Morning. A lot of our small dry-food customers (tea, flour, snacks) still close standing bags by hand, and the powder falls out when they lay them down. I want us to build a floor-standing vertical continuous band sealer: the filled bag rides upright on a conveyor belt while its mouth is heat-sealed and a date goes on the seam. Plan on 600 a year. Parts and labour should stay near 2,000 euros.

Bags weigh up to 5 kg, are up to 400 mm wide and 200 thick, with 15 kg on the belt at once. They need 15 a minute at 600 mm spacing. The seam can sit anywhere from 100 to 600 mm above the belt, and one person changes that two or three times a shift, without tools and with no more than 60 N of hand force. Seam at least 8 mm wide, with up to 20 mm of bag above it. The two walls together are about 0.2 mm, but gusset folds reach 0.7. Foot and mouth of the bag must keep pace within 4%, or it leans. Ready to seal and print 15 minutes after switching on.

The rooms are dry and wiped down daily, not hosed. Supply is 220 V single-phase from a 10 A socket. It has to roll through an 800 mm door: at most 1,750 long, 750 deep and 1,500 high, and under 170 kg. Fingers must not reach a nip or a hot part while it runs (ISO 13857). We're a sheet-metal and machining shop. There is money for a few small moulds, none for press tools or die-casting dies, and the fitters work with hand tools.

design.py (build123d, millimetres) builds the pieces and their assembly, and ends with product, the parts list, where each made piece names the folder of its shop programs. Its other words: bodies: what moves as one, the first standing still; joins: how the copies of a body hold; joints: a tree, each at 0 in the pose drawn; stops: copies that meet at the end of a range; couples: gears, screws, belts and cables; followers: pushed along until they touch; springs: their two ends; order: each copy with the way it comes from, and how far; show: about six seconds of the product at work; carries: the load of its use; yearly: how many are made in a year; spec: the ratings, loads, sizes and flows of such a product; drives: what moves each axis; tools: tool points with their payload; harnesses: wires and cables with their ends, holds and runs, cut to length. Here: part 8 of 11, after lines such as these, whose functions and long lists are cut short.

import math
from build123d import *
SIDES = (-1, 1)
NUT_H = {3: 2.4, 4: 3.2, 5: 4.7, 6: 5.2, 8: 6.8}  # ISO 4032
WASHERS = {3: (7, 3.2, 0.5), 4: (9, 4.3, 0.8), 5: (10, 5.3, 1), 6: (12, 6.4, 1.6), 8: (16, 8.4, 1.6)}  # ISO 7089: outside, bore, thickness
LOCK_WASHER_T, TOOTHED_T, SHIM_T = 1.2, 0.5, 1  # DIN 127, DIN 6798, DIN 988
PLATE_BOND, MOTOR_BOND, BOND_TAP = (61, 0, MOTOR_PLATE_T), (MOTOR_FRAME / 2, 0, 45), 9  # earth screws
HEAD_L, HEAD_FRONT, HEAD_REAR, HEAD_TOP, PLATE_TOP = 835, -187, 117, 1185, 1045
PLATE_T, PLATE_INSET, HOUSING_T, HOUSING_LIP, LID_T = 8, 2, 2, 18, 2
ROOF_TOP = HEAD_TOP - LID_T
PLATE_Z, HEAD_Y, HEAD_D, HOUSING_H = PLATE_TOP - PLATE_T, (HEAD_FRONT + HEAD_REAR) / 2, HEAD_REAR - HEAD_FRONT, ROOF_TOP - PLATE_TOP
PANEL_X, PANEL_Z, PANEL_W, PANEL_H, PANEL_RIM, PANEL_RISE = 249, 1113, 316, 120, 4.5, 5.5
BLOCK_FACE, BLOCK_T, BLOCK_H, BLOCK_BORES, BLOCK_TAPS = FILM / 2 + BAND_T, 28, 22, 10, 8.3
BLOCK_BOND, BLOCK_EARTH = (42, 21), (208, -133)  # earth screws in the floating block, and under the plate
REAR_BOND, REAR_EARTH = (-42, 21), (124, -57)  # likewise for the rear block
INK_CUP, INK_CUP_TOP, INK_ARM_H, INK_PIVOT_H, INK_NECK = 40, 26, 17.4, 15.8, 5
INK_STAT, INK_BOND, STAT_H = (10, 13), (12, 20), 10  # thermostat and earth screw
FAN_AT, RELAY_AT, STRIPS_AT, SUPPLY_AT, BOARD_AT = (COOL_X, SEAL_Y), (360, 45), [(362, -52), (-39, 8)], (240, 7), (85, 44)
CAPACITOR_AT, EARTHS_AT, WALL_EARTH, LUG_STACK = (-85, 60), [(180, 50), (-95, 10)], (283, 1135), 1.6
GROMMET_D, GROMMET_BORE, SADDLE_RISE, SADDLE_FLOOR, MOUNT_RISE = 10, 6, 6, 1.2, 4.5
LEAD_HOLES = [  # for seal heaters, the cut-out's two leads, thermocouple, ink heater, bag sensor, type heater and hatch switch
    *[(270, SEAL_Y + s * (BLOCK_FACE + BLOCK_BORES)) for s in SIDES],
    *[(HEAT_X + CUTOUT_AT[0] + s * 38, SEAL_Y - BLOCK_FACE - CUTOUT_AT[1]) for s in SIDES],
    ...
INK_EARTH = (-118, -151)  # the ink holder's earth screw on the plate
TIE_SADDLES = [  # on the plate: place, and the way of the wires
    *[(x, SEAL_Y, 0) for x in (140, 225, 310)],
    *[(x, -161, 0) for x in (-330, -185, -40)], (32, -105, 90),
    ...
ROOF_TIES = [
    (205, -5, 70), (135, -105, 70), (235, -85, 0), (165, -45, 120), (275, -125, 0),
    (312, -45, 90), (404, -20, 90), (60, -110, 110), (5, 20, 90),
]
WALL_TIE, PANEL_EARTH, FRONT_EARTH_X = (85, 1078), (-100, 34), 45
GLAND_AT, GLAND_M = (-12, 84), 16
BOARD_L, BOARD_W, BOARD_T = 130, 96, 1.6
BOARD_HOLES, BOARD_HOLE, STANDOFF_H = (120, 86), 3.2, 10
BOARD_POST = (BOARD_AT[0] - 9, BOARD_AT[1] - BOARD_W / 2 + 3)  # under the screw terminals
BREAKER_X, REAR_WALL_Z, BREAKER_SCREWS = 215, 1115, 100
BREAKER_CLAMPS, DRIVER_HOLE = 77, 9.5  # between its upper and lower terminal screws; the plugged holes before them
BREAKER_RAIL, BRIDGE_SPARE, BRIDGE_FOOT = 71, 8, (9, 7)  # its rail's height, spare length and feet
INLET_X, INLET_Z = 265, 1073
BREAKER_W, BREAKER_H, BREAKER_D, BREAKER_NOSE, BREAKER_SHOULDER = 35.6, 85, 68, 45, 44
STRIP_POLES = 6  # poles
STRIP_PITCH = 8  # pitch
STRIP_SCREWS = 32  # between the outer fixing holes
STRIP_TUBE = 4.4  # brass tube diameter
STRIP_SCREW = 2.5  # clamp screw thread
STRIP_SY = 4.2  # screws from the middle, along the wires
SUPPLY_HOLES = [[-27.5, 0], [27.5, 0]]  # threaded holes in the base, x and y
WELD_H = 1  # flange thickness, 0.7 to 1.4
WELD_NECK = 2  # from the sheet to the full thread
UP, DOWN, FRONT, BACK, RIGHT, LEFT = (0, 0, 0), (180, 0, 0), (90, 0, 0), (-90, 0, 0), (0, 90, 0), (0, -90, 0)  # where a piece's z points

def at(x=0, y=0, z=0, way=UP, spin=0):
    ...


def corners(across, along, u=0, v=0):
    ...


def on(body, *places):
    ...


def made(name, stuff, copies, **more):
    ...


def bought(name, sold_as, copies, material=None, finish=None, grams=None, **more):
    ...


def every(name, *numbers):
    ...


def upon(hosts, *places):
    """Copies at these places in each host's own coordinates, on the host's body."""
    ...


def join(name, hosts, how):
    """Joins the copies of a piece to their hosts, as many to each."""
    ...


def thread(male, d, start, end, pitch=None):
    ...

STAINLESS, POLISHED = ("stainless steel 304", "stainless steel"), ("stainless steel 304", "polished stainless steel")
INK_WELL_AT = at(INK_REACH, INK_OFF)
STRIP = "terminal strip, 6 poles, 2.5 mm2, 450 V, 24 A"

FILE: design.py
STRIP_CLAMPS = [((k - (STRIP_POLES - 1) / 2) * STRIP_PITCH, s * STRIP_SY) for k in range(STRIP_POLES) for s in SIDES]
bought("Strip tubes", STRIP, upon("Strip housing"), "brass", "brass", 5.8,
       threads=[thread(False, STRIP_SCREW, (x, y, 4.8), (x, y, 5.4)) for x, y in STRIP_CLAMPS])
bought("Strip screws", STRIP, upon("Strip housing"), "zinc steel", "zinc steel", 2.3,
       threads=[thread(True, STRIP_SCREW, (x, y, 4.8), (x, y, 9.75)) for x, y in STRIP_CLAMPS])
bought("Strip fixing screw", "ISO7045 M2.5x12", upon("Strip housing", *[at(s * STRIP_SCREWS / 2, 0, STRIP_TUBE + 2) for s in SIDES]))
bought("Power supply", "enclosed power supply 24 V 25 W, 1.1 A, 78 x 51 x 28", on("head", at(*SUPPLY_AT, PLATE_TOP, spin=180)), "aluminium",
       "aluminium", 170, threads=[thread(False, 3, (x, y, 0), (x, y, 2)) for x, y in SUPPLY_HOLES])
bought("Supply washer", "ISO7089 M3", upon("Power supply", *[at(x, y, -PLATE_T, DOWN) for x, y in SUPPLY_HOLES]))
bought("Supply screw", "ISO7045 M3x10", upon("Supply washer", at(z=WASHERS[3][2])))
bought("Capacitor", "motor run capacitor 14 uF 450 V, 40 x 70, tags, M8 stud", on("head", at(*CAPACITOR_AT, PLATE_TOP)),
       "pp filled with film and resin", "white plastic", 104, threads=[thread(True, 8, -8, 0)])
bought("Standoff", "male-female hexagon standoff M3 x 10 + 6, 5.5 across flats, brass",
       on("head", *[at(x, y, PLATE_TOP) for x, y in corners(*BOARD_HOLES, *BOARD_AT)]),
       "brass", "brass", 2.2, threads=[thread(True, 3, -0.75, -6), thread(False, 3, STANDOFF_H, STANDOFF_H - 6)])
bought("Board post", "insulating pillar M3 x 10 + 6, polyamide", on("head", at(*BOARD_POST, PLATE_TOP)), "pa66", "white plastic", 0.3,
       threads=[thread(True, 3, -0.75, -6)])
made("Control board", ("FR4", "green"), on("head", at(*BOARD_AT, PLATE_TOP + STANDOFF_H)))
bought("Board screw", "ISO7045 M3x6", upon("Standoff", at(z=STANDOFF_H + BOARD_T)))
bought("Cable gland", "GLAND M16", on("head", at(*GLAND_AT, PLATE_Z, DOWN)))
bought("Mains inlet", "IEC appliance inlet C14, 10 A, snap-in, 2 mm panel", on("head", at(INLET_X, HEAD_REAR, INLET_Z, BACK, 180)), "pa6",
       "black plastic", 11)
made("Breaker rail", ("galvanised steel DX51D", "zinc steel"), on("head", at(BREAKER_X, HEAD_REAR - HOUSING_T, REAR_WALL_Z, FRONT)))
bought("Breaker", "circuit breaker 2-pole C10 230 V", upon("Breaker rail", at(z=BREAKER_RAIL, way=DOWN, spin=180)), "PA6-GF30 V0",
       "light grey plastic", 135)
bought("Rail screw", "ISO7380 M4x8", upon("Breaker rail", *[at(s * BREAKER_SCREWS / 2, 0, -HOUSING_T, DOWN) for s in SIDES]))
bought("Rail nut", "ISO4032 M4", upon("Breaker rail", *[at(s * BREAKER_SCREWS / 2, 0, 1) for s in SIDES]))
bought("Hole plug", "snap-in hole plug 9.5, for a 2 mm panel",
       on("head", *[at(x, HEAD_REAR, z, BACK) for x, z in corners(BREAKER_W / 2, BREAKER_CLAMPS, BREAKER_X, REAR_WALL_Z)]),
       "pa66", "black plastic", 0.4)
join("Hole plug", "Housing", "snap")
join("Mains inlet", "Housing", "snap")
join("Breaker", "Breaker rail", "snap")

# What holds and earths the wiring
bought("Grommet", "silicone grommet 10 x 6, for an 8 mm wall, 230 C", on("head", *[at(x, y, PLATE_TOP) for x, y in LEAD_HOLES]), "silicone",
       "#a8402c rubber", 0.9)
bought("Tie saddle", "screw-on cable tie saddle 15 x 10, heat-stabilised",
       on("head", *[at(x, y, PLATE_TOP, spin=way) for x, y, way in TIE_SADDLES]), "pa66", "black plastic", 0.7)
bought("Saddle screw", "ISO7045 M3x6", upon("Tie saddle", at(z=SADDLE_FLOOR)))
bought("Tie mount", "self-adhesive cable tie mount 19 x 19",
       on("head", *[at(x, y, ROOF_TOP - HOUSING_T, DOWN, -way) for x, y, way in ROOF_TIES],
          at(WALL_TIE[0], HEAD_FRONT + HOUSING_T, WALL_TIE[1], BACK)), "pa66", "white plastic", 0.9)
bought("Earth stud", "ISO7045 M4x20", on("head", *[at(x, y, PLATE_Z, DOWN) for x, y in EARTHS_AT]))
bought("Wall earth stud", "ISO7380 M4x16", on("head", at(WALL_EARTH[0], HEAD_REAR, WALL_EARTH[1], BACK)), finish="stainless steel")
EARTH_SEATS = upon("Earth stud", at(z=-PLATE_T, way=DOWN)) + upon("Wall earth stud", at(z=-HOUSING_T, way=DOWN))
bought("Earth nut", "ISO4032 M4", EARTH_SEATS)
bought("Toothed washer", "serrated lock washer M4, DIN 6798 A", upon("Earth nut", at(z=NUT_H[4])), "spring steel", "zinc steel", 0.1)
bought("Lug nut", "ISO4032 M4", upon("Toothed washer", at(z=TOOTHED_T + LUG_STACK)))
bought("Panel earth stud", "weld stud M4 x 10, ISO 13918 PT, steel 4.8, copper plated", upon("Control panel", at(*PANEL_EARTH, 0, DOWN)),
       "mild steel S235", "copper", 0.9, threads=[thread(True, 4, WELD_NECK, 10)])
bought("Front earth stud", "weld stud M4 x 10, ISO 13918 PT, stainless A2",
       on("head", at(FRONT_EARTH_X, HEAD_FRONT + HOUSING_T, PANEL_Z + PANEL_EARTH[1], BACK)), *STAINLESS, 0.9,
       threads=[thread(True, 4, WELD_NECK, 10)])
BOND_STUDS = ["Panel earth stud-1", "Front earth stud-1"]
bought("Bond washer", "serrated lock washer M4, DIN 6798 A", upon("Motor plate", at(*PLATE_BOND))
       + upon("Gear motor", at(*MOTOR_BOND, RIGHT)) + upon(BOND_STUDS, at(z=WELD_H))
       + upon(["Heating block-1"], at(*BLOCK_BOND, -BLOCK_H / 2, DOWN)) + on("head", at(*BLOCK_EARTH, PLATE_Z, DOWN))
       + upon("Ink holder", INK_WELL_AT * at(INK_BOND[0], -INK_CUP / 2, INK_BOND[1], FRONT)) + on("head", at(*INK_EARTH, PLATE_TOP))
       + upon(["Heating block-2"], at(*REAR_BOND, BLOCK_H / 2)) + on("head", at(*REAR_EARTH, PLATE_Z, DOWN)),
       "spring steel", "zinc steel", 0.1)
bought("Bond screw", "ISO7045 M4x8", upon(every("Bond washer", 1, 2, *range(5, 11)), at(z=TOOTHED_T + LUG_STACK / 2)))
bought("Bond nut", "ISO4032 M4", upon(every("Bond washer", 3, 4), at(z=TOOTHED_T + LUG_STACK / 2)))
join("Panel earth stud", "Control panel", "weld")
join("Front earth stud", "Housing", "weld")
join("Grommet", "Mounting plate", "snap")
join("Tie mount", "Housing", "glue")
